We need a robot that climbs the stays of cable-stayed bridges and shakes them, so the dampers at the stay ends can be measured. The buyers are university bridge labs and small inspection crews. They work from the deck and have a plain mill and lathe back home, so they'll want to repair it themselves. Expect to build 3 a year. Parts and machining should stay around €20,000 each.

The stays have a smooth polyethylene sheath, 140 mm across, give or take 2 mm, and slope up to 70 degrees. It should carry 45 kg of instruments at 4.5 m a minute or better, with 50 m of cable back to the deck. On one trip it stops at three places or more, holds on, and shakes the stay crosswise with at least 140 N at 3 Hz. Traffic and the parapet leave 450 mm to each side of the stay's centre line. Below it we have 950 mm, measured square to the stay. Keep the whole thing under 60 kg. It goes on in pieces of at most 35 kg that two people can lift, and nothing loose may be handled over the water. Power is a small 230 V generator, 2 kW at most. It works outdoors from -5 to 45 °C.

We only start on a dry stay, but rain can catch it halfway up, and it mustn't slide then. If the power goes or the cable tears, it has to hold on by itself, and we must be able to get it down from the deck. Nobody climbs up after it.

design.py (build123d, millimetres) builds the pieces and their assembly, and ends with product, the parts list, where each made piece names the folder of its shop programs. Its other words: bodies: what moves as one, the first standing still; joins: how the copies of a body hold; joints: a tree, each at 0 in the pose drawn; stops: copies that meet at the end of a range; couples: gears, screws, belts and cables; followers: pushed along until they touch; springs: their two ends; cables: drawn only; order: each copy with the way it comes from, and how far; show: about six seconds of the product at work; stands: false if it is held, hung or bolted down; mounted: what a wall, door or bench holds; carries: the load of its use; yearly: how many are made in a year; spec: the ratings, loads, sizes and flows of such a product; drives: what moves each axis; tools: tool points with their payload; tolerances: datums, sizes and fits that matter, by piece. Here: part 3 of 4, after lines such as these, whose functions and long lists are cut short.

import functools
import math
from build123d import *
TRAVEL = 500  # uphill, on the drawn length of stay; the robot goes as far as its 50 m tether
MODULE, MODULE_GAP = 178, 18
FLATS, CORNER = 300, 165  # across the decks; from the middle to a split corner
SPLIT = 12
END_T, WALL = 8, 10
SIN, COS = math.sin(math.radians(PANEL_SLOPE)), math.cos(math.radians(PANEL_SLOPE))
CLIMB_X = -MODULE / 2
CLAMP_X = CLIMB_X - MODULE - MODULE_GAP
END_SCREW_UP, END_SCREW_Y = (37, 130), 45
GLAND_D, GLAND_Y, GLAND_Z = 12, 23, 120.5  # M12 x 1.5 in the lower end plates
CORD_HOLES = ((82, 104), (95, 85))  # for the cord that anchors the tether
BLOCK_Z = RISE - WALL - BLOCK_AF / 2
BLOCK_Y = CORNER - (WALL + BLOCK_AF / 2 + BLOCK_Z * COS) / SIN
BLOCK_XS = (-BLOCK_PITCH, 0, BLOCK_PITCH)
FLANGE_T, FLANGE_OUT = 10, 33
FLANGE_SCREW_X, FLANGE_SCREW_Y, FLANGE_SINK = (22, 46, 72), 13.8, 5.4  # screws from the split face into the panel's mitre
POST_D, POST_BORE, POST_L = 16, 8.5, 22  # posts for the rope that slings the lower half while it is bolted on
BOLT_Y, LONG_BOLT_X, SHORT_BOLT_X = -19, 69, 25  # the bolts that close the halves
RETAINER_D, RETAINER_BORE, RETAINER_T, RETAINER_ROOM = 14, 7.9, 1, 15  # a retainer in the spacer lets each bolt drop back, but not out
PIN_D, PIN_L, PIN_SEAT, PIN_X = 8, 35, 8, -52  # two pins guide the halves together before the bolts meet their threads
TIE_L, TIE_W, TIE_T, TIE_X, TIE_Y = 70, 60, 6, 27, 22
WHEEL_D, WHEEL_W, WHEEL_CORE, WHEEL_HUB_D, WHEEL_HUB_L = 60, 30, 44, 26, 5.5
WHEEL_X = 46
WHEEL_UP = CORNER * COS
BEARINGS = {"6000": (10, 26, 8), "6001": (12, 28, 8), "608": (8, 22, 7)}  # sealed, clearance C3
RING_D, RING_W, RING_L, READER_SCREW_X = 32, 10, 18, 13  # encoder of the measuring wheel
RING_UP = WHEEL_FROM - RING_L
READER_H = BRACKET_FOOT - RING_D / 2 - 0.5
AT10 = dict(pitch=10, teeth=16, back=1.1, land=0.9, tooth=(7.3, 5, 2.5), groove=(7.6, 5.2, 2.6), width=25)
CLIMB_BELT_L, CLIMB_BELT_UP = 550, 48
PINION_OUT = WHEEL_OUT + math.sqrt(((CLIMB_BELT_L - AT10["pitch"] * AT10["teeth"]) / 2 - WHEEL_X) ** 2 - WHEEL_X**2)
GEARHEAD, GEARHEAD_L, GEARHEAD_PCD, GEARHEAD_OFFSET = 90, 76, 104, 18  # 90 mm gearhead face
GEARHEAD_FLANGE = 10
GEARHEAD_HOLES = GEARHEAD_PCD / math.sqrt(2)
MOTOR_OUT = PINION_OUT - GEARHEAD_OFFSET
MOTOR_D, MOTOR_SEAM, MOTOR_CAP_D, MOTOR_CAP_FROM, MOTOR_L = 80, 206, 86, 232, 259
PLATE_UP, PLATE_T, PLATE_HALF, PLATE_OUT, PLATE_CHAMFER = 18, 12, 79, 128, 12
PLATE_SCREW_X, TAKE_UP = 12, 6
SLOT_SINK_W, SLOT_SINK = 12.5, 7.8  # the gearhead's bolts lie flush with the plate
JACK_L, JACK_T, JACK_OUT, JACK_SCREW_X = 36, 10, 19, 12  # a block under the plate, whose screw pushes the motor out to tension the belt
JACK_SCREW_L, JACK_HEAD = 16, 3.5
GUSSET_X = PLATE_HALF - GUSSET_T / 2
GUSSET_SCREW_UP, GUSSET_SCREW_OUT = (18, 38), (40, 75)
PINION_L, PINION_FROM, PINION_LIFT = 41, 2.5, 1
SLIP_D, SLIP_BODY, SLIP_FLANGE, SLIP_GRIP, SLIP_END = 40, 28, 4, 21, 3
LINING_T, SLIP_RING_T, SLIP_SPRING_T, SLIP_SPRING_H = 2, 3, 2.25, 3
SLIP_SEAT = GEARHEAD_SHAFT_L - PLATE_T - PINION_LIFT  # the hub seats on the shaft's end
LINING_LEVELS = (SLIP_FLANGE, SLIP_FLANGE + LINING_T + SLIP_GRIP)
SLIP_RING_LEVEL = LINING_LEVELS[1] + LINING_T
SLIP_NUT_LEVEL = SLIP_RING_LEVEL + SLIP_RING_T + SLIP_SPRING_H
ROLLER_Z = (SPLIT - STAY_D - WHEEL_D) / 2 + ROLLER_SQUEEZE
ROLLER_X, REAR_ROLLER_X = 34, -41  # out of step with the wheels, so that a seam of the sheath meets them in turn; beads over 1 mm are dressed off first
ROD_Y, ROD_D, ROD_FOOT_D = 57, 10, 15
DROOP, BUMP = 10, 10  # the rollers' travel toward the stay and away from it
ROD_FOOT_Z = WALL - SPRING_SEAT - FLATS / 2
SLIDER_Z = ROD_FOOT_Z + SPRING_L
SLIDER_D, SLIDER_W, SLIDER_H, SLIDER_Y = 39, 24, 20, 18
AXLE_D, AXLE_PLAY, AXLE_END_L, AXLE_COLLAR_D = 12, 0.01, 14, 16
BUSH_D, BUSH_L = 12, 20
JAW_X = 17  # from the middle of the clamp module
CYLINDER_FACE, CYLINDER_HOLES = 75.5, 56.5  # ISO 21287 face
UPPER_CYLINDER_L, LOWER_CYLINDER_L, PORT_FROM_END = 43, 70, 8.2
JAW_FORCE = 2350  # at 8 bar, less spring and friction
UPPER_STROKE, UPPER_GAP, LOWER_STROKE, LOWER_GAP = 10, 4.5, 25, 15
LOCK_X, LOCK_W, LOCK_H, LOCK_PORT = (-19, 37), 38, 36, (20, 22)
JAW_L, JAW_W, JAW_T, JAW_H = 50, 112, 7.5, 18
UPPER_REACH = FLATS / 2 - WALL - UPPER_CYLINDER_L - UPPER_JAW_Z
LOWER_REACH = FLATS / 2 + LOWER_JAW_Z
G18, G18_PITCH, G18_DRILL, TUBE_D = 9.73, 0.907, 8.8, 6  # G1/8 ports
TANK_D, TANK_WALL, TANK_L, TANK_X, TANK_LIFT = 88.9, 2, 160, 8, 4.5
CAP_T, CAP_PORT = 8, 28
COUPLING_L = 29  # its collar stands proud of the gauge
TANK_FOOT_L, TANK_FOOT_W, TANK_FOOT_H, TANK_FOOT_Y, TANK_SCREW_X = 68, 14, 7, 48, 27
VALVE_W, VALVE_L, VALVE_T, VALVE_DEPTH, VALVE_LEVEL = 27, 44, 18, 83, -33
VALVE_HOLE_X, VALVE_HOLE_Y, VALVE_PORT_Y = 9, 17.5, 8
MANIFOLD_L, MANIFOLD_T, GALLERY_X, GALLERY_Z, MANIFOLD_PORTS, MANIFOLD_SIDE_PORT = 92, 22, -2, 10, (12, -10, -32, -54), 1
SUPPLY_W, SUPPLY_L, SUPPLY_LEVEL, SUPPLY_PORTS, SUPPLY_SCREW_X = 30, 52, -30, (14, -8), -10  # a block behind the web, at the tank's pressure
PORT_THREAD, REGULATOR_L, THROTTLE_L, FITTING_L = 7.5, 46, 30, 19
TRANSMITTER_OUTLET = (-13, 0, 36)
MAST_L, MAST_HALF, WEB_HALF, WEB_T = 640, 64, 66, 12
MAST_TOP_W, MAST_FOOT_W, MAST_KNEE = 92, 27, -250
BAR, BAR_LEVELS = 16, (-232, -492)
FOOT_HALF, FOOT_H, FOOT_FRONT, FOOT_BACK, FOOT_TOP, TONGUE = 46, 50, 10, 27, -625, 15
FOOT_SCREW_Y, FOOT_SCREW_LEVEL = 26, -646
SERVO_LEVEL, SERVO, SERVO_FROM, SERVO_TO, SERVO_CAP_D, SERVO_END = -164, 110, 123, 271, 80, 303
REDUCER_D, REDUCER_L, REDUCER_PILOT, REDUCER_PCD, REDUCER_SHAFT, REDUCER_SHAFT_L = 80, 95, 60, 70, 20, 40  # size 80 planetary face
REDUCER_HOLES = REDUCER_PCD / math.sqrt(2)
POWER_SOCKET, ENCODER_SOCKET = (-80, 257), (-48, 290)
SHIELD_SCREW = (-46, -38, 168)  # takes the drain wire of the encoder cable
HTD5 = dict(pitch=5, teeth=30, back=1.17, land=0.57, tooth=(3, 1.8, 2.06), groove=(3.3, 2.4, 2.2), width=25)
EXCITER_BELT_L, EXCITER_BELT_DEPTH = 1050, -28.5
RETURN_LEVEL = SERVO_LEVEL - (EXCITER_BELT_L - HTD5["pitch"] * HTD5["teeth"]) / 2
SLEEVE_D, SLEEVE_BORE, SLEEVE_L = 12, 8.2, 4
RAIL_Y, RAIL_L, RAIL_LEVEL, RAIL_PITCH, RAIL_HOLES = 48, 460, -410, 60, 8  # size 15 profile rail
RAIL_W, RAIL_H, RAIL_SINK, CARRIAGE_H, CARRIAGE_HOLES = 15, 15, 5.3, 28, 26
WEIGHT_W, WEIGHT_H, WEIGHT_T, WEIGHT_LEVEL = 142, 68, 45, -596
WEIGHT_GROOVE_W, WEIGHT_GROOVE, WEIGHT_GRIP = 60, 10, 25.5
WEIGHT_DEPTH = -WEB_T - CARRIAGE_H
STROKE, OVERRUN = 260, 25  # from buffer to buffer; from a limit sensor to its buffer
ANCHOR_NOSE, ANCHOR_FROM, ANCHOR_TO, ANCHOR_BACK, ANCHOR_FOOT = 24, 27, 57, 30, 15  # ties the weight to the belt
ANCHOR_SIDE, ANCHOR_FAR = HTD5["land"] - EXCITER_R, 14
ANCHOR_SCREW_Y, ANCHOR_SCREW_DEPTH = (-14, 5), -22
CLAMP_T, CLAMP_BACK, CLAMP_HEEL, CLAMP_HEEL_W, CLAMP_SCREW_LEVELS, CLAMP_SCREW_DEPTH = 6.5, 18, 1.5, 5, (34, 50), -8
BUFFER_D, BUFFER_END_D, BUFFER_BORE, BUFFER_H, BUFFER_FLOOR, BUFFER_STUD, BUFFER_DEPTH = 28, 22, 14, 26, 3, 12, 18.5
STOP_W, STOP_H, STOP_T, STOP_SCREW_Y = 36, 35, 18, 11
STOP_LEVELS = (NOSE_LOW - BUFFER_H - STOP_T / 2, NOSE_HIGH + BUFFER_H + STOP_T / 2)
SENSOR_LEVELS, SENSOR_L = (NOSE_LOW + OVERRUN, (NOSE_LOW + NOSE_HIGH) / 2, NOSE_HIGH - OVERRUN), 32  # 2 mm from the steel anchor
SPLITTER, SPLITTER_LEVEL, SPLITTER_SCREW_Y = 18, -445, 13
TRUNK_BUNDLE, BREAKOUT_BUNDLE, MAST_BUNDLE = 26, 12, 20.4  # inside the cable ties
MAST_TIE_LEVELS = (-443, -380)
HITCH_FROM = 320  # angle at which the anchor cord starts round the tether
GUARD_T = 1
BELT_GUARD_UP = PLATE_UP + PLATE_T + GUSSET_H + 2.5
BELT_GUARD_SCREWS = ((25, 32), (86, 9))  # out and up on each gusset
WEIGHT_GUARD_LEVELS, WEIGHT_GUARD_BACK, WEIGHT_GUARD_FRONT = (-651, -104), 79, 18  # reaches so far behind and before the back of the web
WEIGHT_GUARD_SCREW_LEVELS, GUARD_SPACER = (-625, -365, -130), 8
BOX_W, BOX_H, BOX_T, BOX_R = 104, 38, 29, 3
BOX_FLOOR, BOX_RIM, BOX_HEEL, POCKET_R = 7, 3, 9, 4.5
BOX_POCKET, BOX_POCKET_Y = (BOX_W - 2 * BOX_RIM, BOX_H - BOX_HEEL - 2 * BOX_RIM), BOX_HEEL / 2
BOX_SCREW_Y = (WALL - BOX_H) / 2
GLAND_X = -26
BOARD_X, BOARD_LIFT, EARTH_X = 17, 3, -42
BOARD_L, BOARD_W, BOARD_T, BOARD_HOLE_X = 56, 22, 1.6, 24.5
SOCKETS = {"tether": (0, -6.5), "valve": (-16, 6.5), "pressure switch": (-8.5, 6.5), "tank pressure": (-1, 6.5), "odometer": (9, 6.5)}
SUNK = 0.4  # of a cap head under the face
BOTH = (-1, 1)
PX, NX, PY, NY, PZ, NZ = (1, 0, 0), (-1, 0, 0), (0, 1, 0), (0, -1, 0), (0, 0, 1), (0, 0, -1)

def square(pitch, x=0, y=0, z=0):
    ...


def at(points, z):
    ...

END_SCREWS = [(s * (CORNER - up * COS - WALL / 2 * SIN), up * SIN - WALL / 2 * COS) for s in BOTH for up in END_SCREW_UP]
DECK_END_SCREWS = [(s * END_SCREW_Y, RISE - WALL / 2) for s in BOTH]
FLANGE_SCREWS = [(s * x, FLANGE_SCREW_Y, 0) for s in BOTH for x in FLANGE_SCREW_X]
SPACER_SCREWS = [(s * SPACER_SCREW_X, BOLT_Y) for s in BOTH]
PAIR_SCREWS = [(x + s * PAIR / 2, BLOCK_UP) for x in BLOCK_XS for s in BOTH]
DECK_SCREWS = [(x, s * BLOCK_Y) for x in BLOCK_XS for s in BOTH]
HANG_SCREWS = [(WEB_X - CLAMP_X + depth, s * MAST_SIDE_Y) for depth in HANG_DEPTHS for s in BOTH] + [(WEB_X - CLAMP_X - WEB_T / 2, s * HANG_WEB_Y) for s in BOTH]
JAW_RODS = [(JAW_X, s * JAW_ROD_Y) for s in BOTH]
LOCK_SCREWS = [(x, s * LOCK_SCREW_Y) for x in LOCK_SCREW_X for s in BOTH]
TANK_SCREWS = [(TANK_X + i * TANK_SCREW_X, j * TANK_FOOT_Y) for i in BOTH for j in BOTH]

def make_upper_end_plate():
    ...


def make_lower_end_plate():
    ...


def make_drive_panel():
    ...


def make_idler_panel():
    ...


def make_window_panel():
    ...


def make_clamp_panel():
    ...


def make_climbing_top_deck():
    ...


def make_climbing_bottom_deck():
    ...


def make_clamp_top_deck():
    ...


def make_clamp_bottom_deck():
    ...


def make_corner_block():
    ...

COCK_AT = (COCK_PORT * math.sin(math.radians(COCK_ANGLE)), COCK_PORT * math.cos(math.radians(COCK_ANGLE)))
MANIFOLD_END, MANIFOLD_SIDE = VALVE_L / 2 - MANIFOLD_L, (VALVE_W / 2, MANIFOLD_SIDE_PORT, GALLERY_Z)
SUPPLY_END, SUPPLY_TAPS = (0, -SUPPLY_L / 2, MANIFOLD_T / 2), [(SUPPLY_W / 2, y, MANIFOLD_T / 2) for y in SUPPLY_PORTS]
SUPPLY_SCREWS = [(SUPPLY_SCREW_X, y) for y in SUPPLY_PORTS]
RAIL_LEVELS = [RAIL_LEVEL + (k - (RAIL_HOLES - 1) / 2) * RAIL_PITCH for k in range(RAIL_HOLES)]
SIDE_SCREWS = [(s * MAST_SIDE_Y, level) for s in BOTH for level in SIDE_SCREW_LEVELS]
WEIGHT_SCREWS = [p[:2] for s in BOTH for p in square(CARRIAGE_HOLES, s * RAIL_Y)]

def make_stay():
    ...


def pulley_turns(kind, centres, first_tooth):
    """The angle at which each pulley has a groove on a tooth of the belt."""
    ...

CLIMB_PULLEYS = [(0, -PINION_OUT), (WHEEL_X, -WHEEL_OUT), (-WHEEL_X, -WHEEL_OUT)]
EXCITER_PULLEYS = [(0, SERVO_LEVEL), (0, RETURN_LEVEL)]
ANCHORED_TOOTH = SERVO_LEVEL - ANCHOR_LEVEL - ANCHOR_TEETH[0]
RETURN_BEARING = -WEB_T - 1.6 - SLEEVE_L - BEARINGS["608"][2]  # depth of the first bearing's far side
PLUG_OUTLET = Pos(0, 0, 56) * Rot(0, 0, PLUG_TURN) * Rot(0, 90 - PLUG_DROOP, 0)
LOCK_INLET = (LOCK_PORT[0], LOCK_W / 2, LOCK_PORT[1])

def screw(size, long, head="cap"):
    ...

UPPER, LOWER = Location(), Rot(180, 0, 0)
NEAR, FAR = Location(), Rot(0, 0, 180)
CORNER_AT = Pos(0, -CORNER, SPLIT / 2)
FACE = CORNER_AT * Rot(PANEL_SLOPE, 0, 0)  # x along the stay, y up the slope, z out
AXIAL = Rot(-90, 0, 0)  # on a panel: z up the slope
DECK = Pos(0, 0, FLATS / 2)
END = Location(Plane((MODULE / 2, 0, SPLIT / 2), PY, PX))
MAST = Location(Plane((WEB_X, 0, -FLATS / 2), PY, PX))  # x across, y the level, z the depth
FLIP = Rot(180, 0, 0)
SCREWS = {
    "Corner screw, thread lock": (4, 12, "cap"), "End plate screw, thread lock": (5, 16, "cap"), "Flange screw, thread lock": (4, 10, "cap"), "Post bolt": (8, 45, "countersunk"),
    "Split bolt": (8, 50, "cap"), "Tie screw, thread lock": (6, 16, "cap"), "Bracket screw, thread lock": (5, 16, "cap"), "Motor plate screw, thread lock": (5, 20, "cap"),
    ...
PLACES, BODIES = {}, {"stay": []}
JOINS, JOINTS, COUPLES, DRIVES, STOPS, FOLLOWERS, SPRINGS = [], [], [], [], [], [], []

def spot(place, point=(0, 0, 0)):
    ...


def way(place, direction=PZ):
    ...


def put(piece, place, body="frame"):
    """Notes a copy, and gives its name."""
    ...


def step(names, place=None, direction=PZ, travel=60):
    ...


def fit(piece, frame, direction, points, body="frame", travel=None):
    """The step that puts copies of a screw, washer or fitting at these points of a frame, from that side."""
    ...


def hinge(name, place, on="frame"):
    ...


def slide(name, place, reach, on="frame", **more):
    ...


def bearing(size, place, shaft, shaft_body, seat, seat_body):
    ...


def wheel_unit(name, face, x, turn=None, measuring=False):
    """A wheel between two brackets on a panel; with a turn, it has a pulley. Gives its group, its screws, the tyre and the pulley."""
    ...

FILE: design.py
def drive_side(name, face):
    """An upper panel of the climbing module, with its two wheels, belt and gear motor."""
    panel = put("Drive panel", face)
    gussets = [put("Gusset", face * Location(Plane((s * GUSSET_X, PLATE_UP + PLATE_T, 0), PZ, NX))) for s in BOTH]
    steps = [step(panel), step(gussets, face, PZ, 30),
             fit("Motor plate screw, thread lock", face, NZ, [(s * GUSSET_X, PLATE_UP + PLATE_T + up, -WALL) for s in BOTH for up in GUSSET_SCREW_UP])]
    turns, wheels, units, screws = pulley_turns(AT10, CLIMB_PULLEYS, 0), [], [], []
    for k in (1, 2):
        unit, bracket_screws, tyre, pulley = wheel_unit(f"{name} wheel {k}", face, CLIMB_PULLEYS[k][0], turns[k])
        units += [unit, step(f"@{name} wheel {k}", face, NZ, 80)]
        screws.append(bracket_screws)
        wheels.append((f"{name} wheel {k}", tyre, pulley))
    loop = put("Climbing belt", face * Pos(0, CLIMB_BELT_UP, 0) * AXIAL)
    units.append({"put": [loop], "in_place": "threaded"})  # the belt is endless, and is laid over both wheels before they go on the panel
    steps += [{"group": f"{name} wheels", "steps": units}, step(f"@{name} wheels", face, NZ, 150), *screws]
    under, joint = face * Pos(0, PLATE_UP, 0) * Rot(90, 0, 0), f"{name} motor"
    axis = face * Pos(0, PLATE_UP, PINION_OUT) * AXIAL * Rot(0, 0, turns[0] % (360 / AT10["teeth"]) - 90)  # keyway outward
    hinge(joint, axis)
    motor = [put("Gear motor", under * Pos(0, MOTOR_OUT, 0)), put("Gear motor shaft", axis * FLIP, joint)]
    hub, bolts = axis * Pos(0, 0, PLATE_T + PINION_LIFT), square(GEARHEAD_HOLES, 0, MOTOR_OUT)
    pinion, *slip_hub = [put(piece, hub * Pos(0, 0, z), joint) for piece, z in (
        ("Motor pulley", 0), ("Slip hub", 0), *[("Slip lining", z) for z in LINING_LEVELS], ("Slip pressure plate", SLIP_RING_LEVEL),
        ("Slip disc spring", SLIP_RING_LEVEL + SLIP_RING_T), ("Slip nut", SLIP_NUT_LEVEL))]
    jack = [step(put("Jack block", under * Pos(0, JACK_OUT, 0))), fit("Jack screw", under, PY, [(0, MOTOR_OUT - GEARHEAD / 2 - JACK_HEAD, JACK_T / 2)])]
    mount = [step(put("Motor plate", under)), {"group": f"{name} jack", "steps": jack}, step(f"@{name} jack", under, PZ, 20),
             fit("Jack block screw, thread lock", under, NZ, [(s * JACK_SCREW_X, JACK_OUT, -PLATE_T) for s in BOTH]), step(motor, under, PZ, 60),
             *[step([put("Gearhead nut", under * Pos(x, y, GEARHEAD_FLANGE)) for x, y, _ in bolts if x * side[0] > 0], under, side, 30) for side in (NX, PX)],
             fit("Washer M6", under, NZ, at(bolts, SLOT_SINK - PLATE_T)), fit("Gearhead screw, thread lock", under, NZ, at(bolts, SLOT_SINK - PLATE_T - 1.6)), step([pinion, *slip_hub], axis, PZ, 50),
             fit("Washer M6", hub, PZ, [(0, 0, SLIP_SEAT + SLIP_END)], joint), fit("Hub screw, thread lock", hub, PZ, [(0, 0, SLIP_SEAT + SLIP_END + 1.6)], joint)]
    steps += [{"group": joint, "steps": mount}, step(f"@{joint}", under, PZ, 70),
              fit("Motor plate screw, thread lock", face, NZ, [(s * PLATE_SCREW_X, PLATE_UP + PLATE_T / 2, -WALL) for s in BOTH], travel=70),
              fit("Motor plate screw, thread lock", under, PZ, [(s * GUSSET_X, out, 0) for s in BOTH for out in GUSSET_SCREW_OUT])]
    lid = face * Pos(0, BELT_GUARD_UP, 0) * AXIAL
    steps.append(step(put("Belt guard", lid), lid, PZ, 70))
    for direction in (NX, PX):
        steps.append(fit("Belt guard screw, thread lock", face, direction, [(direction[0] * (PLATE_HALF + GUARD_T), PLATE_UP + PLATE_T + up, out) for out, up in BELT_GUARD_SCREWS]))
    # On a stay of 70 degrees, robot (53 kg), payload and 50 m of tether (22 kg) pull 1100 N downhill, and the tyres roll with 200 N; the motors give 1420 N at 0.09 m/s.
    # After the pitch of the hanging masses 4000 N stay on the drive wheels: holding needs a friction of 0.28 and climbing 0.33; a dry sheath gives 0.5.
    # The six teeth in mesh bear 1350 N; that climb puts 770 N on them, and the slip hub lets no more than 980 N through.
    # The jack screw sets 550 N in each strand, so that neither goes slack; the gearhead's shaft then bears at most 1090 N of its 1200
    DRIVES.append({"joint": joint, "by": motor, "rated": 22, "peak": 26, "speed": 174, "brake": True})
    return steps, joint, pinion, loop, wheels


def sprung_roller(name, x, coil):
    """Guide rods on a bottom deck, and the roller that rides on them. Gives the steps for the rods and for the rest."""
    here, turning = Pos(x, 0, 0), f"{name} roller"
    axis = here * Pos(0, 0, ROLLER_Z) * AXIAL
    slide(f"{name} suspension", here * Pos(0, ROD_Y, SLIDER_Z), [-BUMP, DROOP])
    name = f"{name} suspension"
    hinge(turning, axis, name)
    feet, top = [(0, s * ROD_Y, ROD_FOOT_Z) for s in BOTH], SLIDER_Z + SLIDER_H + DROOP
    rods, springs = fit("Guide rod", here, PZ, feet), fit(coil, here, PZ, feet, travel=80)
    axle, wheel = put("Roller axle", axis, name), [put("Roller core", axis, turning), put("Roller tyre", axis, turning)]
    ends = [axis * turn * Pos(0, 0, WHEEL_W / 2 - BEARINGS["6001"][2]) for turn in (Location(), FLIP)]
    steps = [step(wheel), step(axle, axis, PZ, 60)] + [step(bearing("6001", end, None, name, wheel[0], turning), end, PZ, 30) for end in ends]
    steps += [fit("Roller sleeve", end, PZ, [(0, 0, BEARINGS["6001"][2])], name) for end in ends]
    sliders = []
    for turn, spring, foot in zip((FAR, NEAR), springs["put"], feet):
        place = here * turn * Pos(0, ROD_Y, SLIDER_Z)
        slider, bush = put("Slider", place, name), put("Bush", place * Pos(0, 0, (SLIDER_H - BUSH_L) / 2), name)
        JOINS.append([bush, slider, "press"])
        SPRINGS.append({"copy": spring, "from": ["frame", spot(here, foot)], "to": [name, spot(place)]})
        steps += [step(slider, place, PY, 20), step(bush, place, PZ, 30),
                  fit("Axle set screw, thread lock", place, PX, [((AXLE_D - AXLE_PLAY) / 2 + 6, SLIDER_Y - ROD_Y + AXLE_END_L / 2, ROLLER_Z - SLIDER_Z)], name)]
        sliders.append(slider)
    washers = fit("Rod washer", here, PZ, at(feet, top))
    STOPS.extend([{"joint": name, "at": DROOP, "between": [sliders[0], washers["put"][0]]}, {"joint": name, "at": -BUMP, "between": [sliders[0], rods["put"][0]]}])
    FOLLOWERS.append({"joint": name, "between": [wheel[1], STAY], "toward": 1})
    COUPLES.append({"follows": turning, "drive": "travel", "between": [wheel[1], STAY], "friction": True})
    return ([rods, fit("Rod foot screw, thread lock", here, NZ, at(feet, -FLATS / 2))],
            [springs, {"group": name, "steps": steps}, step(f"@{name}", here, PZ, 60), washers, fit("Rod top screw, thread lock", here, PZ, at(feet, top + 1.6))])


def clamp_jaw(name, place, kind, reach, gap):
    """A cylinder whose rod comes out at this place. Gives its copies, and the steps for the jaw's guide rods and for the jaw."""
    slide(name, place, [0, gap])
    deck = Pos(CLAMP_X, 0, 0) * (UPPER if kind == "Upper" else LOWER) * DECK
    guides = [fit("Jaw rod", deck, NZ, at(JAW_RODS, -WALL)), fit("Rod foot screw, thread lock", deck, PZ, at(JAW_RODS, 0))]
    cylinder = [put(f"{kind} cylinder", place), put(f"{kind} cylinder rod", place, name)]
    back = place * Pos(0, 0, reach)
    jaw, pad = put("Jaw", back, name), put("Jaw pad", back * Pos(0, 0, JAW_T), name)
    JOINS.append([pad, jaw, "glue"])
    STOPS.extend([{"joint": name, "at": gap, "between": [pad, STAY]}, {"joint": name, "at": 0, "between": cylinder[::-1]}])
    DRIVES.append({"joint": name, "by": cylinder, "rated": JAW_FORCE, "peak": JAW_FORCE + 60, "speed": 40})
    return cylinder, guides, [{"group": name, "steps": [step(jaw), step(pad, back, PZ, 20)]}, step(f"@{name}", back),
                              fit("Jaw screw, thread lock", back, PZ, [(0, 0, JAW_T)], name)]


def open_half(piece, module, half):
    """A deck with its corner blocks."""
    here = Pos(module, 0, 0) * half
    blocks = [put("Corner block", here * side * Pos(x, -BLOCK_Y, SPLIT / 2 + BLOCK_Z)) for side in (NEAR, FAR) for x in BLOCK_XS]
    return [step(put(piece, here * DECK)), step(blocks, here, NZ, 30), fit("Corner screw, thread lock", here * DECK, PZ, at(DECK_SCREWS, -4 - SUNK))]


def close_half(module, half, panels, flange_piece, insert_x=None, with_box=False):
    """Panels, flanges and end plates round a deck that is already there."""
    here, steps = Pos(module, 0, 0) * half, []
    for side, panel in zip((NEAR, FAR), panels):
        face = here * side * FACE
        steps += [*panel[:-1], step(panel[-1], face, PZ, 100), fit("Corner screw, thread lock", face, PZ, at(PAIR_SCREWS, -4 - SUNK)),
                  step(put(flange_piece, here * side * CORNER_AT), here, NZ, 30),
                  fit("Flange screw, thread lock", here * side * CORNER_AT, NZ, at(FLANGE_SCREWS, FLANGE_SINK))]
        if insert_x:
            steps.append(fit("Thread insert", here * side * CORNER_AT, NZ, [(s * insert_x, BOLT_Y, FLANGE_T) for s in BOTH]))
    for side in (NEAR, FAR):
        end, boxed = here * side * END, with_box and side is NEAR
        plate = put("Upper end plate" if half is UPPER else "Lower end plate", end)
        if with_box:
            steps.append({"group": f"{plate} with glands", "steps": [step(plate), fit("Cable gland", end, NZ, [(s * GLAND_Y, GLAND_Z, -END_T) for s in BOTH])]})
        steps += [step(f"@{plate} with glands" if with_box else plate, end, PZ, 30),
                  fit("End plate screw, thread lock", end, PZ, at(END_SCREWS + ([] if boxed else DECK_END_SCREWS), 0))]
    return steps


def tie_modules(half):
    tie = Pos((CLIMB_X + CLAMP_X) / 2, 0, 0) * half * DECK
    return [step(put("Tie plate", tie), tie, PZ, 10), fit("Tie screw, thread lock", tie, PZ, [(i * TIE_X, j * TIE_Y, TIE_T) for i in BOTH for j in BOTH])]


STAY_AT = Pos(0, 0, SPLIT / 2)
STAY = put("Stay cable", STAY_AT, "stay")
# The robot rolls along the stay on its tyres and comes off it when the halves are unbolted: a slide that comes out
JOINTS.append({"name": "travel", "type": "slide", "on": "stay", "moves": "frame", "at": spot(STAY_AT, (CLIMB_X, 0, 0)), "axis": way(STAY_AT, NX), "range": [0, TRAVEL], "comes_out": True})

# ---- Upper half of the climbing module
drive_panels = []
for label, side in (("near", NEAR), ("far", FAR)):
    side_steps, motor_joint, motor_pulley, motor_belt, driven = drive_side(label, Pos(CLIMB_X, 0, 0) * side * FACE)
    drive_panels.append([{"group": f"{label} drive", "steps": side_steps}, f"@{label} drive"])
    (first, tyre, first_pulley), (second, _, second_pulley) = driven
    if side is NEAR:
        COUPLES += [{"follows": first, "drive": motor_joint, "between": [first_pulley, motor_pulley], "belt": motor_belt},
                    {"follows": "travel", "drive": first, "between": [STAY, tyre], "friction": True}]
    else:
        COUPLES += [{"follows": first, "drive": "travel", "between": [tyre, STAY], "friction": True},
                    {"follows": motor_joint, "drive": first, "between": [motor_pulley, first_pulley], "belt": motor_belt}]
    COUPLES.append({"follows": second, "drive": motor_joint, "between": [second_pulley, motor_pulley], "belt": motor_belt})
UPPER_CLIMB = [*open_half("Climbing top deck", CLIMB_X, UPPER), *close_half(CLIMB_X, UPPER, drive_panels, "Long upper flange", LONG_BOLT_X)]

# ---- Air tank, welded (TIG) before anything is screwed into it
ROOF = Pos(CLAMP_X, 0, 0) * DECK
TANK = ROOF * Pos(TANK_X, 0, TANK_LIFT + TANK_D / 2) * Rot(90, 0, 0)
tank_tube = put("Tank tube", TANK)
cap_places = [TANK * turn * Pos(0, 0, TANK_L / 2 - CAP_T) for turn in (Location(), FLIP)]
tank_caps = [put(piece, place) for piece, place in zip(("Tank cap", "Filling cap"), cap_places)]
tank_feet = [put("Tank foot", ROOF * Pos(TANK_X, s * TANK_FOOT_Y, 0)) for s in BOTH]
JOINS += [[piece, tank_tube, "weld"] for piece in tank_caps + tank_feet]
GAUGE_END, FILL_END = [place * Pos(0, 0, CAP_T) for place in cap_places]
AIR_TANK = [step(tank_tube), *[step(cap, place, PZ, 20) for cap, place in zip(tank_caps, cap_places)], step(tank_feet, ROOF, NZ, 20),
            fit("Self-sealing coupling", GAUGE_END, PZ, [(-CAP_PORT, 0, 0)]), step([put("Gauge", GAUGE_END), put("Gauge dial", GAUGE_END * Pos(0, 0, 24))], GAUGE_END, PZ, 20),
            fit("Fill valve", FILL_END, PZ, [(0, 0, 0)]), fit("Relief valve", FILL_END, PZ, [(-CAP_PORT, 0, 0)]), fit("Drain cock", FILL_END, PZ, [(*COCK_AT, 0)])]

# ---- Upper half of the clamp module
UPPER_CYLINDER = ROOF * Pos(JAW_X, 0, -WALL - UPPER_CYLINDER_L) * FLIP
UPPER_ELBOW = UPPER_CYLINDER * Location(Plane((CYLINDER_FACE / 2, 0, PORT_FROM_END - UPPER_CYLINDER_L), (0, 1, 1), PX))
upper_cylinder, upper_guides, upper_jaw = clamp_jaw("upper jaw", UPPER_CYLINDER, "Upper", UPPER_REACH, UPPER_GAP)
idler_panels = []
for label, side, x in (("near idler", NEAR, -WHEEL_X), ("measuring wheel", FAR, WHEEL_X)):
    face = Pos(CLAMP_X, 0, 0) * side * FACE
    panel = put("Idler panel", face)
    side_steps = [step(panel), fit("Post bolt", face, NZ, [(x, WHEEL_UP, -WALL)]),
                  *[fit(piece, face, PZ, [(x, WHEEL_UP, out)], travel=40) for piece, out in (("Rope post", 0), ("Post washer", POST_L), ("Lock nut", POST_L + 2))]]
    if side is FAR:
        READER = face * Pos(x, RING_UP + RING_W / 2, -WALL) * FLIP
        side_steps += [step(put("Encoder reader", READER), READER), fit("Accessory screw, thread lock", READER, PZ, [(s * READER_SCREW_X, 0, READER_H) for s in BOTH])]
    unit, bracket_screws, tyre, _ = wheel_unit(label, face, x, measuring=side is FAR)
    side_steps += [unit, step(f"@{label}", face, NZ, 80), bracket_screws]
    COUPLES.append({"follows": label, "drive": "travel", "between": [tyre, STAY], "friction": True})
    idler_panels.append([{"group": f"{label} panel", "steps": side_steps}, f"@{label} panel"])
UPPER_CLAMP = [*open_half("Clamp top deck", CLAMP_X, UPPER), {"group": "upper cylinder", "steps": [step(upper_cylinder), step(put("Push-in elbow", UPPER_ELBOW), UPPER_ELBOW, PZ, 20)]},
               step("@upper cylinder", ROOF, NZ), fit("Upper cylinder screw, thread lock", ROOF, PZ, square(CYLINDER_HOLES, JAW_X)), *upper_guides,
               {"group": "air tank", "steps": AIR_TANK}, step("@air tank", ROOF), fit("Tank screw, thread lock", ROOF, NZ, at(TANK_SCREWS, -WALL), travel=70), *upper_jaw,
               *close_half(CLAMP_X, UPPER, idler_panels, "Short upper flange", SHORT_BOLT_X)]

# ---- Mast
BACK = MAST * Pos(0, 0, -WEB_T) * Rot(0, 180, 0)
SIDES = [MAST * Location(Plane((y, 0, 0), PZ, NX)) for y in (-MAST_HALF, MAST_HALF - WALL)]
EXCITER = [step(put("Mast web", MAST)), step([put("Mast side", place) for place in SIDES], MAST), fit("Web screw, thread lock", BACK, PZ, at(SIDE_SCREWS, -5 - SUNK)),
           step([put("Cross bar", MAST * Pos(0, level, BAR / 2)) for level in BAR_LEVELS], MAST, PZ, 100)]
for direction in (NX, PX):
    EXCITER.append(fit("Cross bar screw, thread lock", MAST, direction, [(direction[0] * MAST_HALF, level, BAR / 2) for level in BAR_LEVELS]))
slide("exciter weight", MAST * Pos(0, WEIGHT_LEVEL, WEIGHT_DEPTH) * AXIAL, [0, STROKE])
for s in BOTH:
    guide = [put("Rail", BACK * Pos(s * RAIL_Y, RAIL_LEVEL, 0)), put("Carriage", BACK * Pos(s * RAIL_Y, WEIGHT_LEVEL, 0), "exciter weight")]
    EXCITER += [step(guide[0], BACK), fit("Rail screw, thread lock", BACK, PZ, [(s * RAIL_Y, level, RAIL_H - RAIL_SINK) for level in RAIL_LEVELS]), step(guide[1], MAST, NY, 80)]
buffers = []

for level, turn in zip(STOP_LEVELS, (0, 180)):
    place = MAST * Pos(0, level, -WEB_T) * Rot(0, 0, turn) * AXIAL
    seat = place * Pos(0, BUFFER_DEPTH, STOP_T / 2)
    buffers.append([put("Buffer stud", seat), put("Buffer", seat)])
    EXCITER += [step(put("Buffer block", place), BACK), fit("Buffer block screw, thread lock", MAST, PZ, [(s * STOP_SCREW_Y, level, 0) for s in BOTH]), step(buffers[-1], seat, PZ, 20)]
EXCITER += [fit("Proximity sensor", MAST, PZ, [(0, level, -WEB_T - 2) for level in SENSOR_LEVELS], travel=40), fit("Sensor nut", MAST, PZ, [(0, level, 0) for level in SENSOR_LEVELS], travel=30),
            fit("Sensor splitter", MAST, PZ, [(0, SPLITTER_LEVEL, 0)]), fit("Accessory screw, thread lock", MAST, PZ, [(s * SPLITTER_SCREW_Y, SPLITTER_LEVEL, SPLITTER) for s in BOTH])]

# ---- Servo, pulleys and weight
SERVO_AT = MAST * Pos(0, SERVO_LEVEL, 0)
top_turn, return_turn = pulley_turns(HTD5, EXCITER_PULLEYS, ANCHORED_TOOTH)
PULLEY_AT, RETURN_AT = SERVO_AT * Pos(0, 0, EXCITER_BELT_DEPTH) * Rot(0, 0, top_turn), MAST * Pos(0, RETURN_LEVEL, 0)
hinge("exciter pulley", PULLEY_AT)
hinge("return pulley", RETURN_AT * Pos(0, 0, EXCITER_BELT_DEPTH))
servo = [put("Reducer", SERVO_AT), put("Servo motor", SERVO_AT), put("Reducer shaft", SERVO_AT * Rot(0, 0, top_turn), "exciter pulley")]
top_pulley = put("Exciter pulley", PULLEY_AT, "exciter pulley")
return_pulley = put("Return pulley", RETURN_AT * Pos(0, 0, EXCITER_BELT_DEPTH) * Rot(0, 0, return_turn), "return pulley")
second_bearing = RETURN_BEARING - SLEEVE_L - BEARINGS["608"][2]
RETURN_UNIT = [step(return_pulley), step(bearing("608", RETURN_AT * Pos(0, 0, RETURN_BEARING), None, "frame", return_pulley, "return pulley"), MAST, PZ, 25),
               fit("Pulley sleeve", RETURN_AT, NZ, [(0, 0, RETURN_BEARING)], travel=25),
               step(bearing("608", RETURN_AT * Pos(0, 0, second_bearing), None, "frame", return_pulley, "return pulley"), MAST, NZ, 25),
               fit("Return pulley bolt", RETURN_AT, NZ, [(0, 0, second_bearing)]), fit("Pulley sleeve", RETURN_AT, PZ, [(0, 0, -WEB_T - 1.6 - SLEEVE_L)], travel=40),
               fit("Washer M8", RETURN_AT, PZ, [(0, 0, -WEB_T - 1.6)], travel=40)]
WEIGHT_AT = MAST * Pos(0, WEIGHT_LEVEL, WEIGHT_DEPTH)
ANCHOR_AT = WEIGHT_AT * Location(Plane((ANCHOR_SIDE, WEIGHT_H / 2, 0), PZ, NX))
exciter_belt, anchor, belt_clamp = put("Exciter belt", MAST * Pos(0, 0, EXCITER_BELT_DEPTH)), put("Belt anchor", ANCHOR_AT, "exciter weight"), put("Belt clamp", ANCHOR_AT, "exciter weight")
POWER_PLUG, ENCODER_PLUG = [SERVO_AT * Location(Plane((0, *socket), NZ, NY)) for socket in (POWER_SOCKET, ENCODER_SOCKET)]
EXCITER += [step(servo, MAST, PZ, 150), fit("Reducer screw, thread lock", BACK, PZ, square(REDUCER_HOLES, 0, SERVO_LEVEL, -6 - SUNK)), step(top_pulley, MAST, NZ),
            fit("Set screw, thread lock", PULLEY_AT, PX, [(REDUCER_SHAFT / 2 + 2.5 + 5, 0, 0)], "exciter pulley", 25),
            {"group": "return pulley", "steps": RETURN_UNIT}, step("@return pulley", MAST, NZ), fit("Washer M8", RETURN_AT, PZ, [(0, 0, 0)]), fit("Lock nut", RETURN_AT, PZ, [(0, 0, 1.6)]),
            {"put": [exciter_belt], "in_place": "wound"},  # the endless belt is slipped over both pulleys while the lower one is slack
            step(put("Weight", WEIGHT_AT, "exciter weight"), MAST, NZ),
            fit("Weight screw, thread lock", WEIGHT_AT, NZ, at(WEIGHT_SCREWS, -WEIGHT_GRIP), "exciter weight", 60), step(anchor, MAST, NZ),
            fit("Anchor screw, thread lock", WEIGHT_AT, PY, [(y, WEIGHT_H / 2 + ANCHOR_TO, ANCHOR_SCREW_DEPTH) for y in ANCHOR_SCREW_Y], "exciter weight"),
            step(belt_clamp, MAST, NZ), fit("Belt clamp screw, thread lock", ANCHOR_AT, PZ, [(CLAMP_SCREW_DEPTH, y, CLAMP_HEEL + CLAMP_T) for y in CLAMP_SCREW_LEVELS], "exciter weight"),
            step(put("Foot block", MAST * Pos(0, FOOT_TOP, 0)), MAST, NY), fit("Foot screw, thread lock", MAST, PZ, [(s * FOOT_SCREW_Y, FOOT_SCREW_LEVEL, FOOT_FRONT - 5) for s in BOTH]),
            step([put("Power plug", POWER_PLUG), put("Encoder plug", ENCODER_PLUG)], MAST, NY, 20)]
WEIGHT_GUARD_AT = BACK * Pos(0, 0, WEIGHT_GUARD_BACK)
for direction in (NX, PX):
    EXCITER.append(fit("Guard spacer", MAST, direction, [(direction[0] * WEB_HALF, level, -WEB_T / 2) for level in WEIGHT_GUARD_SCREW_LEVELS]))
EXCITER.append(step(put("Weight guard", WEIGHT_GUARD_AT), WEIGHT_GUARD_AT, PZ, 120))
for direction in (NX, PX):
    EXCITER.append(fit("Weight guard screw, thread lock", MAST, direction, [(direction[0] * (WEB_HALF + GUARD_SPACER + GUARD_T), level, -WEB_T / 2) for level in WEIGHT_GUARD_SCREW_LEVELS]))
COUPLES += [{"follows": "exciter pulley", "drive": "exciter weight", "between": [top_pulley, anchor], "belt": exciter_belt, "ratio": -360 / (HTD5["pitch"] * HTD5["teeth"])},
            {"follows": "return pulley", "drive": "exciter pulley", "between": [return_pulley, top_pulley], "belt": exciter_belt}]
STOPS += [{"joint": "exciter weight", "at": end, "between": [anchor, buffer[1]]} for end, buffer in zip((0, STROKE), buffers)]
# The 4.4 kg that slide, swung 100 each way at 3 Hz, shake the stay with 160 N. Rotor and gearbox (4.1 kg cm2) count as 6.5 kg more,
# so the servo gives 430 N at the ends of the swing and 280 N root mean square. The amplifier limits the peak
DRIVES.append({"joint": "exciter weight", "by": [servo[1], servo[2]], "rated": 385, "peak": 600, "speed": 2500, "brake": True})

# ---- Supply block behind the mast, valve on its near side, manifold on its far side
VALVE_AT = SIDES[0] * Pos(VALVE_DEPTH, VALVE_LEVEL, 0)
MANIFOLD_AT = SIDES[1] * Pos(VALVE_DEPTH, VALVE_LEVEL, -WALL) * Rot(0, 180, 0)
SUPPLY_AT = BACK * Pos(0, SUPPLY_LEVEL, 0)
TRANSMITTER_AT = SUPPLY_AT * Location(Plane(SUPPLY_END, PX, NY))
SUPPLY_UNIT = [step(put("Supply block", SUPPLY_AT)), step(put("Pressure transmitter", TRANSMITTER_AT), TRANSMITTER_AT, PZ, 20),
               fit("Push-in fitting", SUPPLY_AT, PX, SUPPLY_TAPS[1:]), fit("Regulator", SUPPLY_AT, PX, SUPPLY_TAPS[:1])]
VALVE_IN, VALVE_OUT = (-VALVE_W / 2, VALVE_PORT_Y, VALVE_T / 2), (VALVE_W / 2, 0, VALVE_T / 2)
MANIFOLD_TAPS = [(GALLERY_X, y, MANIFOLD_T) for y in MANIFOLD_PORTS]
VALVE_UNIT = [step([put("Valve body", VALVE_AT), put("Valve coil", VALVE_AT)]), fit("Silencer", VALVE_AT, NX, [(-VALVE_W / 2, -VALVE_PORT_Y, VALVE_T / 2)]),
              fit("Push-in fitting", VALVE_AT, NX, [VALVE_IN]), fit("Push-in fitting", VALVE_AT, PX, [VALVE_OUT])]
VALVES = [{"group": "supply", "steps": SUPPLY_UNIT}, step("@supply", SUPPLY_AT), fit("Accessory screw, thread lock", SUPPLY_AT, PZ, at(SUPPLY_SCREWS, VALVE_T)),
          {"group": "valve", "steps": VALVE_UNIT}, step("@valve", VALVE_AT), fit("Accessory screw, thread lock", VALVE_AT, PZ, [(-VALVE_HOLE_X, s * VALVE_HOLE_Y, VALVE_T) for s in BOTH]),
          step(put("Manifold", MANIFOLD_AT), MANIFOLD_AT), fit("Accessory screw, thread lock", MANIFOLD_AT, PZ, [(VALVE_HOLE_X, s * VALVE_HOLE_Y, VALVE_T) for s in BOTH]),
          fit("Push-in fitting", MANIFOLD_AT, PZ, MANIFOLD_TAPS[:-1]), fit("Release valve", MANIFOLD_AT, PZ, MANIFOLD_TAPS[-1:]),
          fit("Push-in fitting", MANIFOLD_AT, PX, [MANIFOLD_SIDE]), fit("Pressure switch", MANIFOLD_AT, NY, [(GALLERY_X, MANIFOLD_END, GALLERY_Z)])]

# ---- Lower half of the climbing module, with the junction box
climb_rollers = [item for label, x in (("front", ROLLER_X), ("middle", -ROLLER_X)) for part in sprung_roller(label, CLIMB_X + x, "Spring") for item in part]
BOX_AT = Location(Plane((0, 0, (BOX_H - FLATS) / 2), PY, PX))
BOARD_AT = BOX_AT * Pos(BOARD_X, BOX_POCKET_Y, BOX_T - BOX_FLOOR - BOARD_LIFT) * FLIP
EARTH_AT = BOX_AT * Pos(EARTH_X, BOX_POCKET_Y, BOX_T - BOX_FLOOR) * FLIP
board_holes = [(s * BOARD_HOLE_X, 0) for s in BOTH]
junction_box, box_gasket = put("Junction box", BOX_AT), put("Box gasket", BOX_AT * Pos(0, BOX_POCKET_Y))
JOINS.append([box_gasket, junction_box, "glue"])
JUNCTION = [step(junction_box), step(box_gasket, BOX_AT, NZ, 10), fit("Cable gland", BOX_AT, PZ, [(GLAND_X, BOX_POCKET_Y, BOX_T)]), fit("Board spacer", BOARD_AT, PZ, at(board_holes, -BOARD_LIFT), travel=30),
            step(put("Junction board", BOARD_AT), BOARD_AT, PZ, 30), fit("Board screw, thread lock", BOARD_AT, PZ, at(board_holes, BOARD_T), travel=30),
            step(put("Earth lug", EARTH_AT), EARTH_AT, PZ, 30), fit("Earth spring washer", EARTH_AT, PZ, [(0, 0, 0.8)], travel=30), fit("Earth screw", EARTH_AT, PZ, [(0, 0, 1.6)], travel=30)]
LOWER_CLIMB = [*open_half("Climbing bottom deck", CLIMB_X, LOWER), *climb_rollers,
               *close_half(CLIMB_X, LOWER, [[put("Window panel", Pos(CLIMB_X, 0, 0) * LOWER * side * FACE)] for side in (NEAR, FAR)], "Long flange", with_box=True),
               {"group": "junction box", "steps": JUNCTION}, step("@junction box", BOX_AT, PZ, 20), fit("Box screw, thread lock", BOX_AT, PZ, [(s * END_SCREW_Y, BOX_SCREW_Y, BOX_T) for s in BOTH])]

# ---- Lower half of the clamp module, with the mast
KEEL = Pos(CLAMP_X, 0, 0) * LOWER * DECK
LOWER_CYLINDER = Pos(CLAMP_X + JAW_X, 0, -FLATS / 2)
ELBOW_AT = LOWER_CYLINDER * Location(Plane((CYLINDER_FACE / 2, 0, PORT_FROM_END - LOWER_CYLINDER_L), PY, PX))
rod_steps, roller_steps = sprung_roller("rear", CLAMP_X + REAR_ROLLER_X, "Light spring")
lower_cylinder, lower_guides, lower_jaw = clamp_jaw("lower jaw", LOWER_CYLINDER, "Lower", LOWER_REACH, LOWER_GAP)
LOCK_AT = LOWER_CYLINDER * Pos(0, 0, WALL)
THROTTLE_AT = LOCK_AT * Location(Plane(LOCK_INLET, PX, PY))
ROD_LOCK = [{"group": "rod lock", "steps": [step(put("Rod lock", LOCK_AT)), step(put("Lock throttle", THROTTLE_AT), THROTTLE_AT, PZ, 20)]}, step("@rod lock", LOCK_AT),
            fit("Rod lock screw, thread lock", LOCK_AT, PZ, at(LOCK_SCREWS, LOCK_H))]
LOWER_CLAMP = [*open_half("Clamp bottom deck", CLAMP_X, LOWER), *rod_steps, *lower_guides, step(lower_cylinder, KEEL, PZ, 70), fit("Lower cylinder screw, thread lock", KEEL, NZ, square(CYLINDER_HOLES, JAW_X, 0, -WALL), travel=60),
               step(put("Push-in elbow", ELBOW_AT), ELBOW_AT, PZ, 20), {"group": "exciter", "steps": EXCITER}, step("@exciter", KEEL, PZ, 90),
               fit("Mast screw, thread lock", KEEL, NZ, at(HANG_SCREWS, -WALL), travel=80), *ROD_LOCK, *lower_jaw, *roller_steps,
               *close_half(CLAMP_X, LOWER, [[put("Clamp panel", Pos(CLAMP_X, 0, 0) * LOWER * side * FACE)] for side in (NEAR, FAR)], "Short flange"), *VALVES]

# ---- On the stay: the bolts draw the halves against the spacers, and so load the springs. The rollers hold the split 12 mm open at first;
# the bolts reach 26 mm past the spacers. Spacers, pins, bolts and washers all stay on the lower half once they have been put in
SPACERS, BOLTING = [], []
for module, piece, bolt_x in ((CLIMB_X, "Long spacer", LONG_BOLT_X), (CLAMP_X, "Short spacer", SHORT_BOLT_X)):
    for side in (NEAR, FAR):
        split = Pos(module, 0, 0) * side * CORNER_AT
        bolts, spacer = [(s * bolt_x, BOLT_Y) for s in BOTH], put(piece, split * Pos(0, 0, -SPLIT))
        retainers = fit("Bolt retainer", split, PZ, at(bolts, -2 * RETAINER_T))
        SPACERS += [step(spacer, split, PZ, 25), fit("Spacer screw, thread lock", split, PZ, at(SPACER_SCREWS, 0)), retainers]
        if module == CLIMB_X:
            SPACERS.append(fit("Guide pin", split, PZ, [(PIN_X, BOLT_Y, -PIN_SEAT)]))
            JOINS.append([*SPACERS[-1]["put"], spacer, "press"])
        BOLTING += [fit("Washer M8", split, NZ, at(bolts, -SPLIT - FLANGE_T)), fit("Split bolt", split, NZ, at(bolts, -SPLIT - FLANGE_T - 1.6))]
        JOINS += [[retainer, bolt, "press"] for retainer, bolt in zip(retainers["put"], BOLTING[-1]["put"])]
ORDER = [step(STAY)]
for label, half, climb, clamp, last in (("upper", UPPER, UPPER_CLIMB, UPPER_CLAMP, []), ("lower", LOWER, LOWER_CLIMB, LOWER_CLAMP, SPACERS)):
    ORDER += [{"group": f"{label} half", "steps": [*clamp, {"group": f"{label} climbing half", "steps": climb}, step(f"@{label} climbing half", half, PX, 100), *tie_modules(half), *last]},
              step(f"@{label} half", half, PZ, 300)]
ORDER += BOLTING


# ======================================================================== cables and tubes

CABLES = []


def headings(points):
    """The direction of a smooth line at each of its points."""
    points = [Vector(p) for p in points]
    runs = [(b - a).normalized() for a, b in zip(points, points[1:])]
    return [(a + b).normalized() for a, b in zip(runs[:1] + runs, runs + runs[-1:])]


def mouth(place, point=(0, 0, 0), direction=PZ):
    """Where a cable leaves a part, and which way."""
    return (place * Pos(point)).position, (place * Pos(direction)).position - place.position


def cable(d, finish, points, start=None, end=None):
    points = [*([start[0]] if start else []), *points, *([end[0]] if end else [])]
    ways = headings(points)
    ways[0], ways[-1] = start[1] if start else ways[0], -end[1] if end else ways[-1]
    CABLES.append({"d": d, "finish": finish, "through": [["frame", spot(Location(), p), way(Location(), w)] for p, w in zip(points, ways)]})


def beside(points, up, side):
    """A strand of a bundle: so far above its middle line, and so far to the left."""
    above, strand = Vector(PZ), []
    for point, heading in zip(points, headings(points)):
        above = (above - heading * above.dot(heading)).normalized()
        strand.append(Vector(point) + above * up + above.cross(heading) * side)
    return strand


def on_cable(piece, point, heading, along):
    return put(piece, Location(Plane(point, z_dir=heading)) * Pos(0, 0, along))


BLACK, PALE, BLUE, RED, BROWN = "black rubber", "#c4c6c6 plastic", "#2f8fd0 plastic", "#a3182c plastic", "#9a6248 plastic"
TRAIL = [(-639, -150, -585), (-465, -142, -473), (-304, -134, -362), (-168, -128, -259), (-52, -124, -165)]
TRUNK = [(25, -128, -108), (56, -98, -82), (70, -48, -79), (74, 34, -106), (74, 94, -148), (71, 109, -188), (65, 97, -220), (58, 75, -241)]
SWAG = [(41, 59, -292), (15, 58, -371), (-25, 66, -483), (-85, 54, -596), (-150, 18, -655), (-215, -22, -668)]
MAST_TAPER = (MAST_TOP_W - MAST_FOOT_W) / (MAST_KNEE + MAST_L)
MAST_TIES = [MAST * Location(Plane((WALL - MAST_HALF, level, MAST_FOOT_W + (level + MAST_L) * MAST_TAPER), NX, (0, 1, MAST_TAPER))) * Pos(0, -WALL) for level in MAST_TIE_LEVELS]
TETHER = TRAIL + TRUNK + SWAG
BREAKOUT_TIE, BREAKOUT = (49, 5, -194), (48, -5, -178)


def behind_strut(inward, forward):
    low, high = [(place * Pos(-inward, forward)).position for place in MAST_TIES]
    return [low, (low + high) / 2 + (0, 1, 0), high]


# Servo: power with brake and earth, encoder, and the two limit sensors and the home sensor
cable(10, BLACK, [*beside(TETHER, 8, 0), (-262, -40, -640), *behind_strut(5.2, -4.6), (-248, -39, -489), (-203, -27, -476), (-160, -20, -478)], end=mouth(POWER_PLUG * PLUG_OUTLET, (0, 0, 38)))
cable(8, BLACK, [*beside(TETHER, 3.5, 8), (-254, -38, -634), *behind_strut(5.2, 4.8), (-242, -37, -499), (-200, -22, -494), (-145, -20, -508), (-90, -10, -501), (-52, -2, -458)], end=mouth(ENCODER_PLUG, (0, 0, 42)))
SPLICE = [(-130, -30, -423), (-102, -32, -400)]  # a sleeve joins the drain wire of the encoder cable's shield to a lead from the servo's frame
cable(1.5, PALE, [(-222, -27, -494), (-206, -29, -478), SPLICE[0]])
cable(3.5, BLACK, SPLICE)
cable(1.5, BLACK, [SPLICE[1], (-154, -43, -374)], end=mouth(SERVO_AT * Pos(SHIELD_SCREW), (0, -3, 0), NY))
cable(6, PALE, [*beside(TETHER, 0.5, -4), (-262, -26, -660), (-281, -14, -622)], end=mouth(MAST, (0, SPLITTER_LEVEL, SPLITTER)))
for level, y, past in zip(SENSOR_LEVELS, (0, 5, -5), ([(0, -497, 34), (0, -474, 19)], [(2, -409, 31)], [(-4, -295, 34), (-8, -392, 38), (-7, -416, 22)])):
    side = math.copysign(1, level - SPLITTER_LEVEL)
    cable(3, BLACK, [(MAST * Pos(p)).position for p in past], mouth(MAST, (0, level, SENSOR_L - WEB_T - 2)), mouth(MAST, (y, SPLITTER_LEVEL + side * SPLITTER / 2, SPLITTER / 2), (0, side, 0)))

# Climbing cable: it breaks out into the two motors' plugs and the junction box
cable(11, BLACK, [(-630, -150, -670), (-453, -144, -548), (-290, -138, -422), (-153, -134, -301), (-41, -130, -186), *beside(TETHER, -7.5, 0)[len(TRAIL):len(TRAIL + TRUNK)], (53, 42, -240), (50, 16, -214), BREAKOUT_TIE, BREAKOUT])
cable(6, BLACK, [BREAKOUT, (74, -13, -167), (78, -22, -139)], end=mouth(BOX_AT, (GLAND_X, BOX_POCKET_Y, BOX_T + 22)))
NEAR_PLUG, FAR_PLUG = Location(Plane((-42, -82, -195), z_dir=(-28, -13, -11))), Location(Plane((45, 4, -252), z_dir=(0, 11, -41)))
LEADS = [(2.5, RED, BROWN, 4), (2.5, RED, "#d98a4a plastic", -4), (4.5, BLACK, PALE, 0)]  # armature plus and minus; brake and encoder
for plug, side, before, after in (
        (NEAR_PLUG, NEAR, [(34, -20, -165), (6, -52, -173)], [(-100, -102, -212), (-150, -110, -208), (-170, -123, -165), (-140, -162, -103), (-102, -200, -72)]),
        (FAR_PLUG, FAR, [(42, -8, -200)], [(45, 23, -286), (46, 39, -268), (44, 24, -220), (36, 44, -194), (10, 119, -192), (-20, 163, -162), (-70, 200, -84)])):
    outlet = Pos(CLIMB_X, 0, 0) * side * FACE * Pos(0, PLATE_UP - GEARHEAD_L - 26, MOTOR_OUT - MOTOR_D / 2 - 6)
    for d, inward, onward, off in LEADS:
        cable(d, inward, beside([BREAKOUT, *before], 0, off), end=mouth(plug, (0, off, -24), NZ))
        cable(d, onward, beside(after, 0, off), mouth(plug, (0, off, 16)), mouth(outlet, (off, 0, 0), NZ))

# From the junction board, through the glands of both end plates and out between the modules
GAP_X, RUN_Z = -MODULE - MODULE_GAP / 2, -SPLIT / 2 - GLAND_Z
VALVE_FORK = (-191, -66, -180)
VALVE_RUN = [(-191, -76, -200), (-212, -80, -238), (-236, -80, -272)]
CROSS_RUN = [(-185, -64, -204), (-178, -40, -226), (-178, 30, -232), (-188, 70, -258)]
SWITCH_RUN = [(-214, 80, -294), (-236, 77, -311)]
TRANSMITTER_RUN = [(-218, 94, -270), (-262, 92, -268), (-294, 60, -256), (-322, 35, -244), (-346, 31, -242)]
ODOMETER_PLUG = Location(Plane((GAP_X, 152, -66), z_dir=(0, COS, SIN)))  # parts when the halves are opened


def socket(name, off=0):
    x, y = SOCKETS[name]
    return mouth(BOARD_AT, (x + off, y, BOARD_T + 6))


def gland(x, y):
    return mouth(BOX_AT, (GLAND_X + x, BOX_POCKET_Y + y, BOX_T - 8), NZ)


def plate_gland(y, z=0, direction=PX):
    return mouth(Pos(0, y, RUN_Z + z), direction=direction)


def along_deck(y):
    return [(x, y, RUN_Z) for x in (-30, 30 - MODULE, 3 - MODULE)]


cable(1.5, "green and yellow plastic", [(12, GLAND_X - 5, -128), (11, GLAND_X - 12, -132)], gland(-1.8, 0), mouth(EARTH_AT, (0, 7.5, 3)))
cable(2.5, PALE, [(6, GLAND_X + 10, -121), (2, 6, -120)], gland(0, 1.2), socket("tether", 3))
cable(2.5, PALE, [], plate_gland(GLAND_Y), socket("odometer"))
for s, core in ((-1, BROWN), (1, BLUE)):
    cable(1.5, core, [(9, GLAND_X + 7, -124 + s), (5, 2, -123 + s)], gland(s, -1.5), socket("tether", s - 6))
    cable(1.5, core, [(7, 9 - GLAND_Y, -127 + s), (7, -7, -130 + s)], plate_gland(s - GLAND_Y, 1.6), socket("valve", s))
    cable(1.5, core, [(6, 9 - GLAND_Y, -130.5 + s), (4.5, -1, -133.5 + s)], plate_gland(s - GLAND_Y), socket("pressure switch", s))
    cable(1.5, core, [(4.5, 7 - GLAND_Y, -133 + s), (2, -3, -134.5 + s), (2.5, 9, -134 + s)], plate_gland(s - GLAND_Y, -1.6), socket("tank pressure", s))
    cable(1.5, core, beside([VALVE_FORK, *VALVE_RUN], 0, s), end=mouth(VALVE_AT, (s, -VALVE_L / 2 - 42, VALVE_T / 2), NY))
    cable(1.5, core, beside([VALVE_FORK, *CROSS_RUN, *SWITCH_RUN], -1, s), end=mouth(MANIFOLD_AT, (GALLERY_X + s, MANIFOLD_END - 36, GALLERY_Z), NY))
    cable(1.5, core, beside([VALVE_FORK, *CROSS_RUN, *TRANSMITTER_RUN], 1, s), end=mouth(TRANSMITTER_AT * Pos(TRANSMITTER_OUTLET), (0, s, 0), NX))
cable(4, BLACK, [*along_deck(-GLAND_Y), (GAP_X - 4, -38, -128), (GAP_X - 4, -60, -146), VALVE_FORK], plate_gland(-GLAND_Y, direction=NX))
cable(4, BLACK, [*along_deck(GLAND_Y), (GAP_X - 3, 38, -128), (GAP_X, 95, -128), *[mouth(ODOMETER_PLUG, (0, 0, -z))[0] for z in (40, 28)]], plate_gland(GLAND_Y, direction=NX), mouth(ODOMETER_PLUG, direction=NZ))
cable(4, BLACK, [*[mouth(ODOMETER_PLUG, (0, 0, z))[0] for z in (28, 40)], (GAP_X, 172, 4), (GAP_X + 3, 125, 28), (GAP_X - 3, 96, 28), (-210, 93, 28), (-255, 114, 33)], mouth(ODOMETER_PLUG), mouth(READER, (-17.5, 0, READER_H / 2), NX))

# Air: tank, supply block with transmitter, regulator, valve, manifold, cylinders and rod lock. The tank (0.83 l) is filled to 15 bar; a clamping takes 1.05 bar of it,
# so six are had at the regulator's full 8 bar. The cabinet reads the transmitter all the time, and keeps the last two for emergencies.
# The tank's tube is polyamide, the others polyurethane; they stand 17 deep in their fittings, and the tank's and the upper cylinder's come out to part the halves.
# The tank's coupling shuts without its tube, so the tank is filled beforehand; the drain cock lets air and water off before a tube is pulled.
# The fittings seal by their own rings; every other G1/8 stud goes in with thread sealant
cable(TUBE_D, "black plastic", [(-297, -131, 188), (-285, -150, 152), (-277, -172, 109), (-263, -196, 61), (-238, -207, 5), (-246, -182, -78), (-304, -156, -138), (-352, -116, -176), (-359, -70, -188)],
      mouth(GAUGE_END, (-CAP_PORT, 0, COUPLING_L)), mouth(SUPPLY_AT * Pos(SUPPLY_TAPS[1]), (FITTING_L, 0, 0), PX))
cable(TUBE_D, "black plastic", [(-351, -78, -166), (-333, -84, -168), (-306, -78, -173)], mouth(SUPPLY_AT * Pos(SUPPLY_TAPS[0]), (REGULATOR_L, 0, 0), PX), mouth(VALVE_AT * Pos(VALVE_IN), (-FITTING_L, 0, 0), NX))
cable(TUBE_D, BLUE, [(-195, -64, -201), (-202, -46, -236), (-208, -10, -249), (-208, 55, -238), (-203, 106, -204), (-224, 129, -178)], mouth(VALVE_AT * Pos(VALVE_OUT), (FITTING_L, 0, 0), PX), mouth(MANIFOLD_AT * Pos(MANIFOLD_TAPS[0]), (0, 0, FITTING_L)))
cable(TUBE_D, BLUE, [(-228, 140, -197), (-194, 112, -200), (-208, 62, -209)], mouth(MANIFOLD_AT * Pos(MANIFOLD_TAPS[1]), (0, 0, FITTING_L)), mouth(ELBOW_AT, (21, 0, 14), PX))
cable(TUBE_D, BLUE, [(-226, 130, -226), (-200, 105, -240), (-196, 50, -247), (-194, -12, -245), (-191, -36, -212), (GAP_X, -38, -150), (GAP_X, -72, -85), (GAP_X, -92, -10), (-200, -82, 44), (-217, -50, 83)],
      mouth(MANIFOLD_AT * Pos(MANIFOLD_TAPS[2]), (0, 0, FITTING_L)), mouth(UPPER_ELBOW, (21, 0, 14), PX))
cable(TUBE_D, BLUE, [(-312, 90, -174), (-314, 126, -144), (-292, 140, -102), (-266, 116, -85), (-252, 84, -103)],
      mouth(MANIFOLD_AT * Pos(MANIFOLD_SIDE), (FITTING_L, 0, 0), PX), mouth(THROTTLE_AT, (0, 0, THROTTLE_L)))

# A lanyard round the stay holds the tether's loop up; a cord, hitched round the tether and tied into the end plate, takes its pull
cable(2.5, PALE, [(30, -133, -100), (45, -153, -39), (55, -153, 21), (70, -118, 64), (85, -53, 82), (90, 13, 78), (100, 90, 35), (110, 160, -50), (110, 164, -128), (100, 107, -179), (92, 26, -192), (74, -44, -173), (52, -94, -138), (30, -131, -104)])
tether_ways = dict(zip(TETHER, headings(TETHER)))
HITCH = Plane(TRUNK[0], z_dir=tether_ways[TRUNK[0]], x_dir=tether_ways[TRUNK[0]].cross(Vector(PZ)))
hitch_turns = [HITCH.from_local_coords(Vector(TRUNK_BUNDLE / 2 + 1.5, 0, k / 2 - 12).rotate(Axis.Z, HITCH_FROM - 60 * k)) for k in range(14)]
cord_in, cord_out = [Vector(0, -y, -SPLIT / 2 - z) for y, z in CORD_HOLES]
cable(3, BLACK, [*hitch_turns, cord_in + (11, -14, 3)], end=(cord_in, Vector(PX)))
cable(3, BLACK, [cord_in - (7, 0, 0), (cord_in + cord_out) / 2 - (20, 0, 0), cord_out - (7, 0, 0)], (cord_in, Vector(NX)), (cord_out, Vector(NX)))
cable(3, BLACK, [cord_out + (11, -10, -5), cord_out + (11, -26, -10)], (cord_out, Vector(PX)))

WIRING = [put("Motor plug", NEAR_PLUG), put("Motor plug", FAR_PLUG), put("Odometer plug", ODOMETER_PLUG),
          *[on_cable("Trunk tie", point, tether_ways[point], along) for point, along in ((TRUNK[0], 0), (TRUNK[-2], -4), (TRUNK[-2], 4))],
          *[on_cable("Breakout tie", BREAKOUT_TIE, (0, -3, 4), along) for along in (-4, 4)], *[put("Mast tie", place) for place in MAST_TIES]]
JOINS += [[name, "Mast side-1", "linked"] for name in WIRING if name.startswith("Mast tie")]
ORDER += [{"put": [name], "in_place": "threaded" if "plug" in name else "tied"} for name in WIRING]  # the plugs are crimped or moulded on their leads


def copies(piece, shape=None):
    shape = shape or screw(*SCREWS[piece])
    return [place * shape for place in PLACES[piece]]


if __name__ == "__main__":
    assembly = Compound(children=[
        *copies("Stay cable", make_stay()),  # Stay cable
        *copies("Upper end plate", make_upper_end_plate()),  # Upper end plate
        *copies("Lower end plate", make_lower_end_plate()),  # Lower end plate
        *copies("Drive panel", make_drive_panel()),  # Drive panel
        *copies("Idler panel", make_idler_panel()),  # Idler panel
        *copies("Window panel", make_window_panel()),  # Window panel
        *copies("Clamp panel", make_clamp_panel()),  # Clamp panel
        *copies("Climbing top deck", make_climbing_top_deck()),  # Climbing top deck
        *copies("Climbing bottom deck", make_climbing_bottom_deck()),  # Climbing bottom deck
        *copies("Clamp top deck", make_clamp_top_deck()),  # Clamp top deck
        *copies("Clamp bottom deck", make_clamp_bottom_deck()),  # Clamp bottom deck
        *copies("Corner block", make_corner_block()),  # Corner block
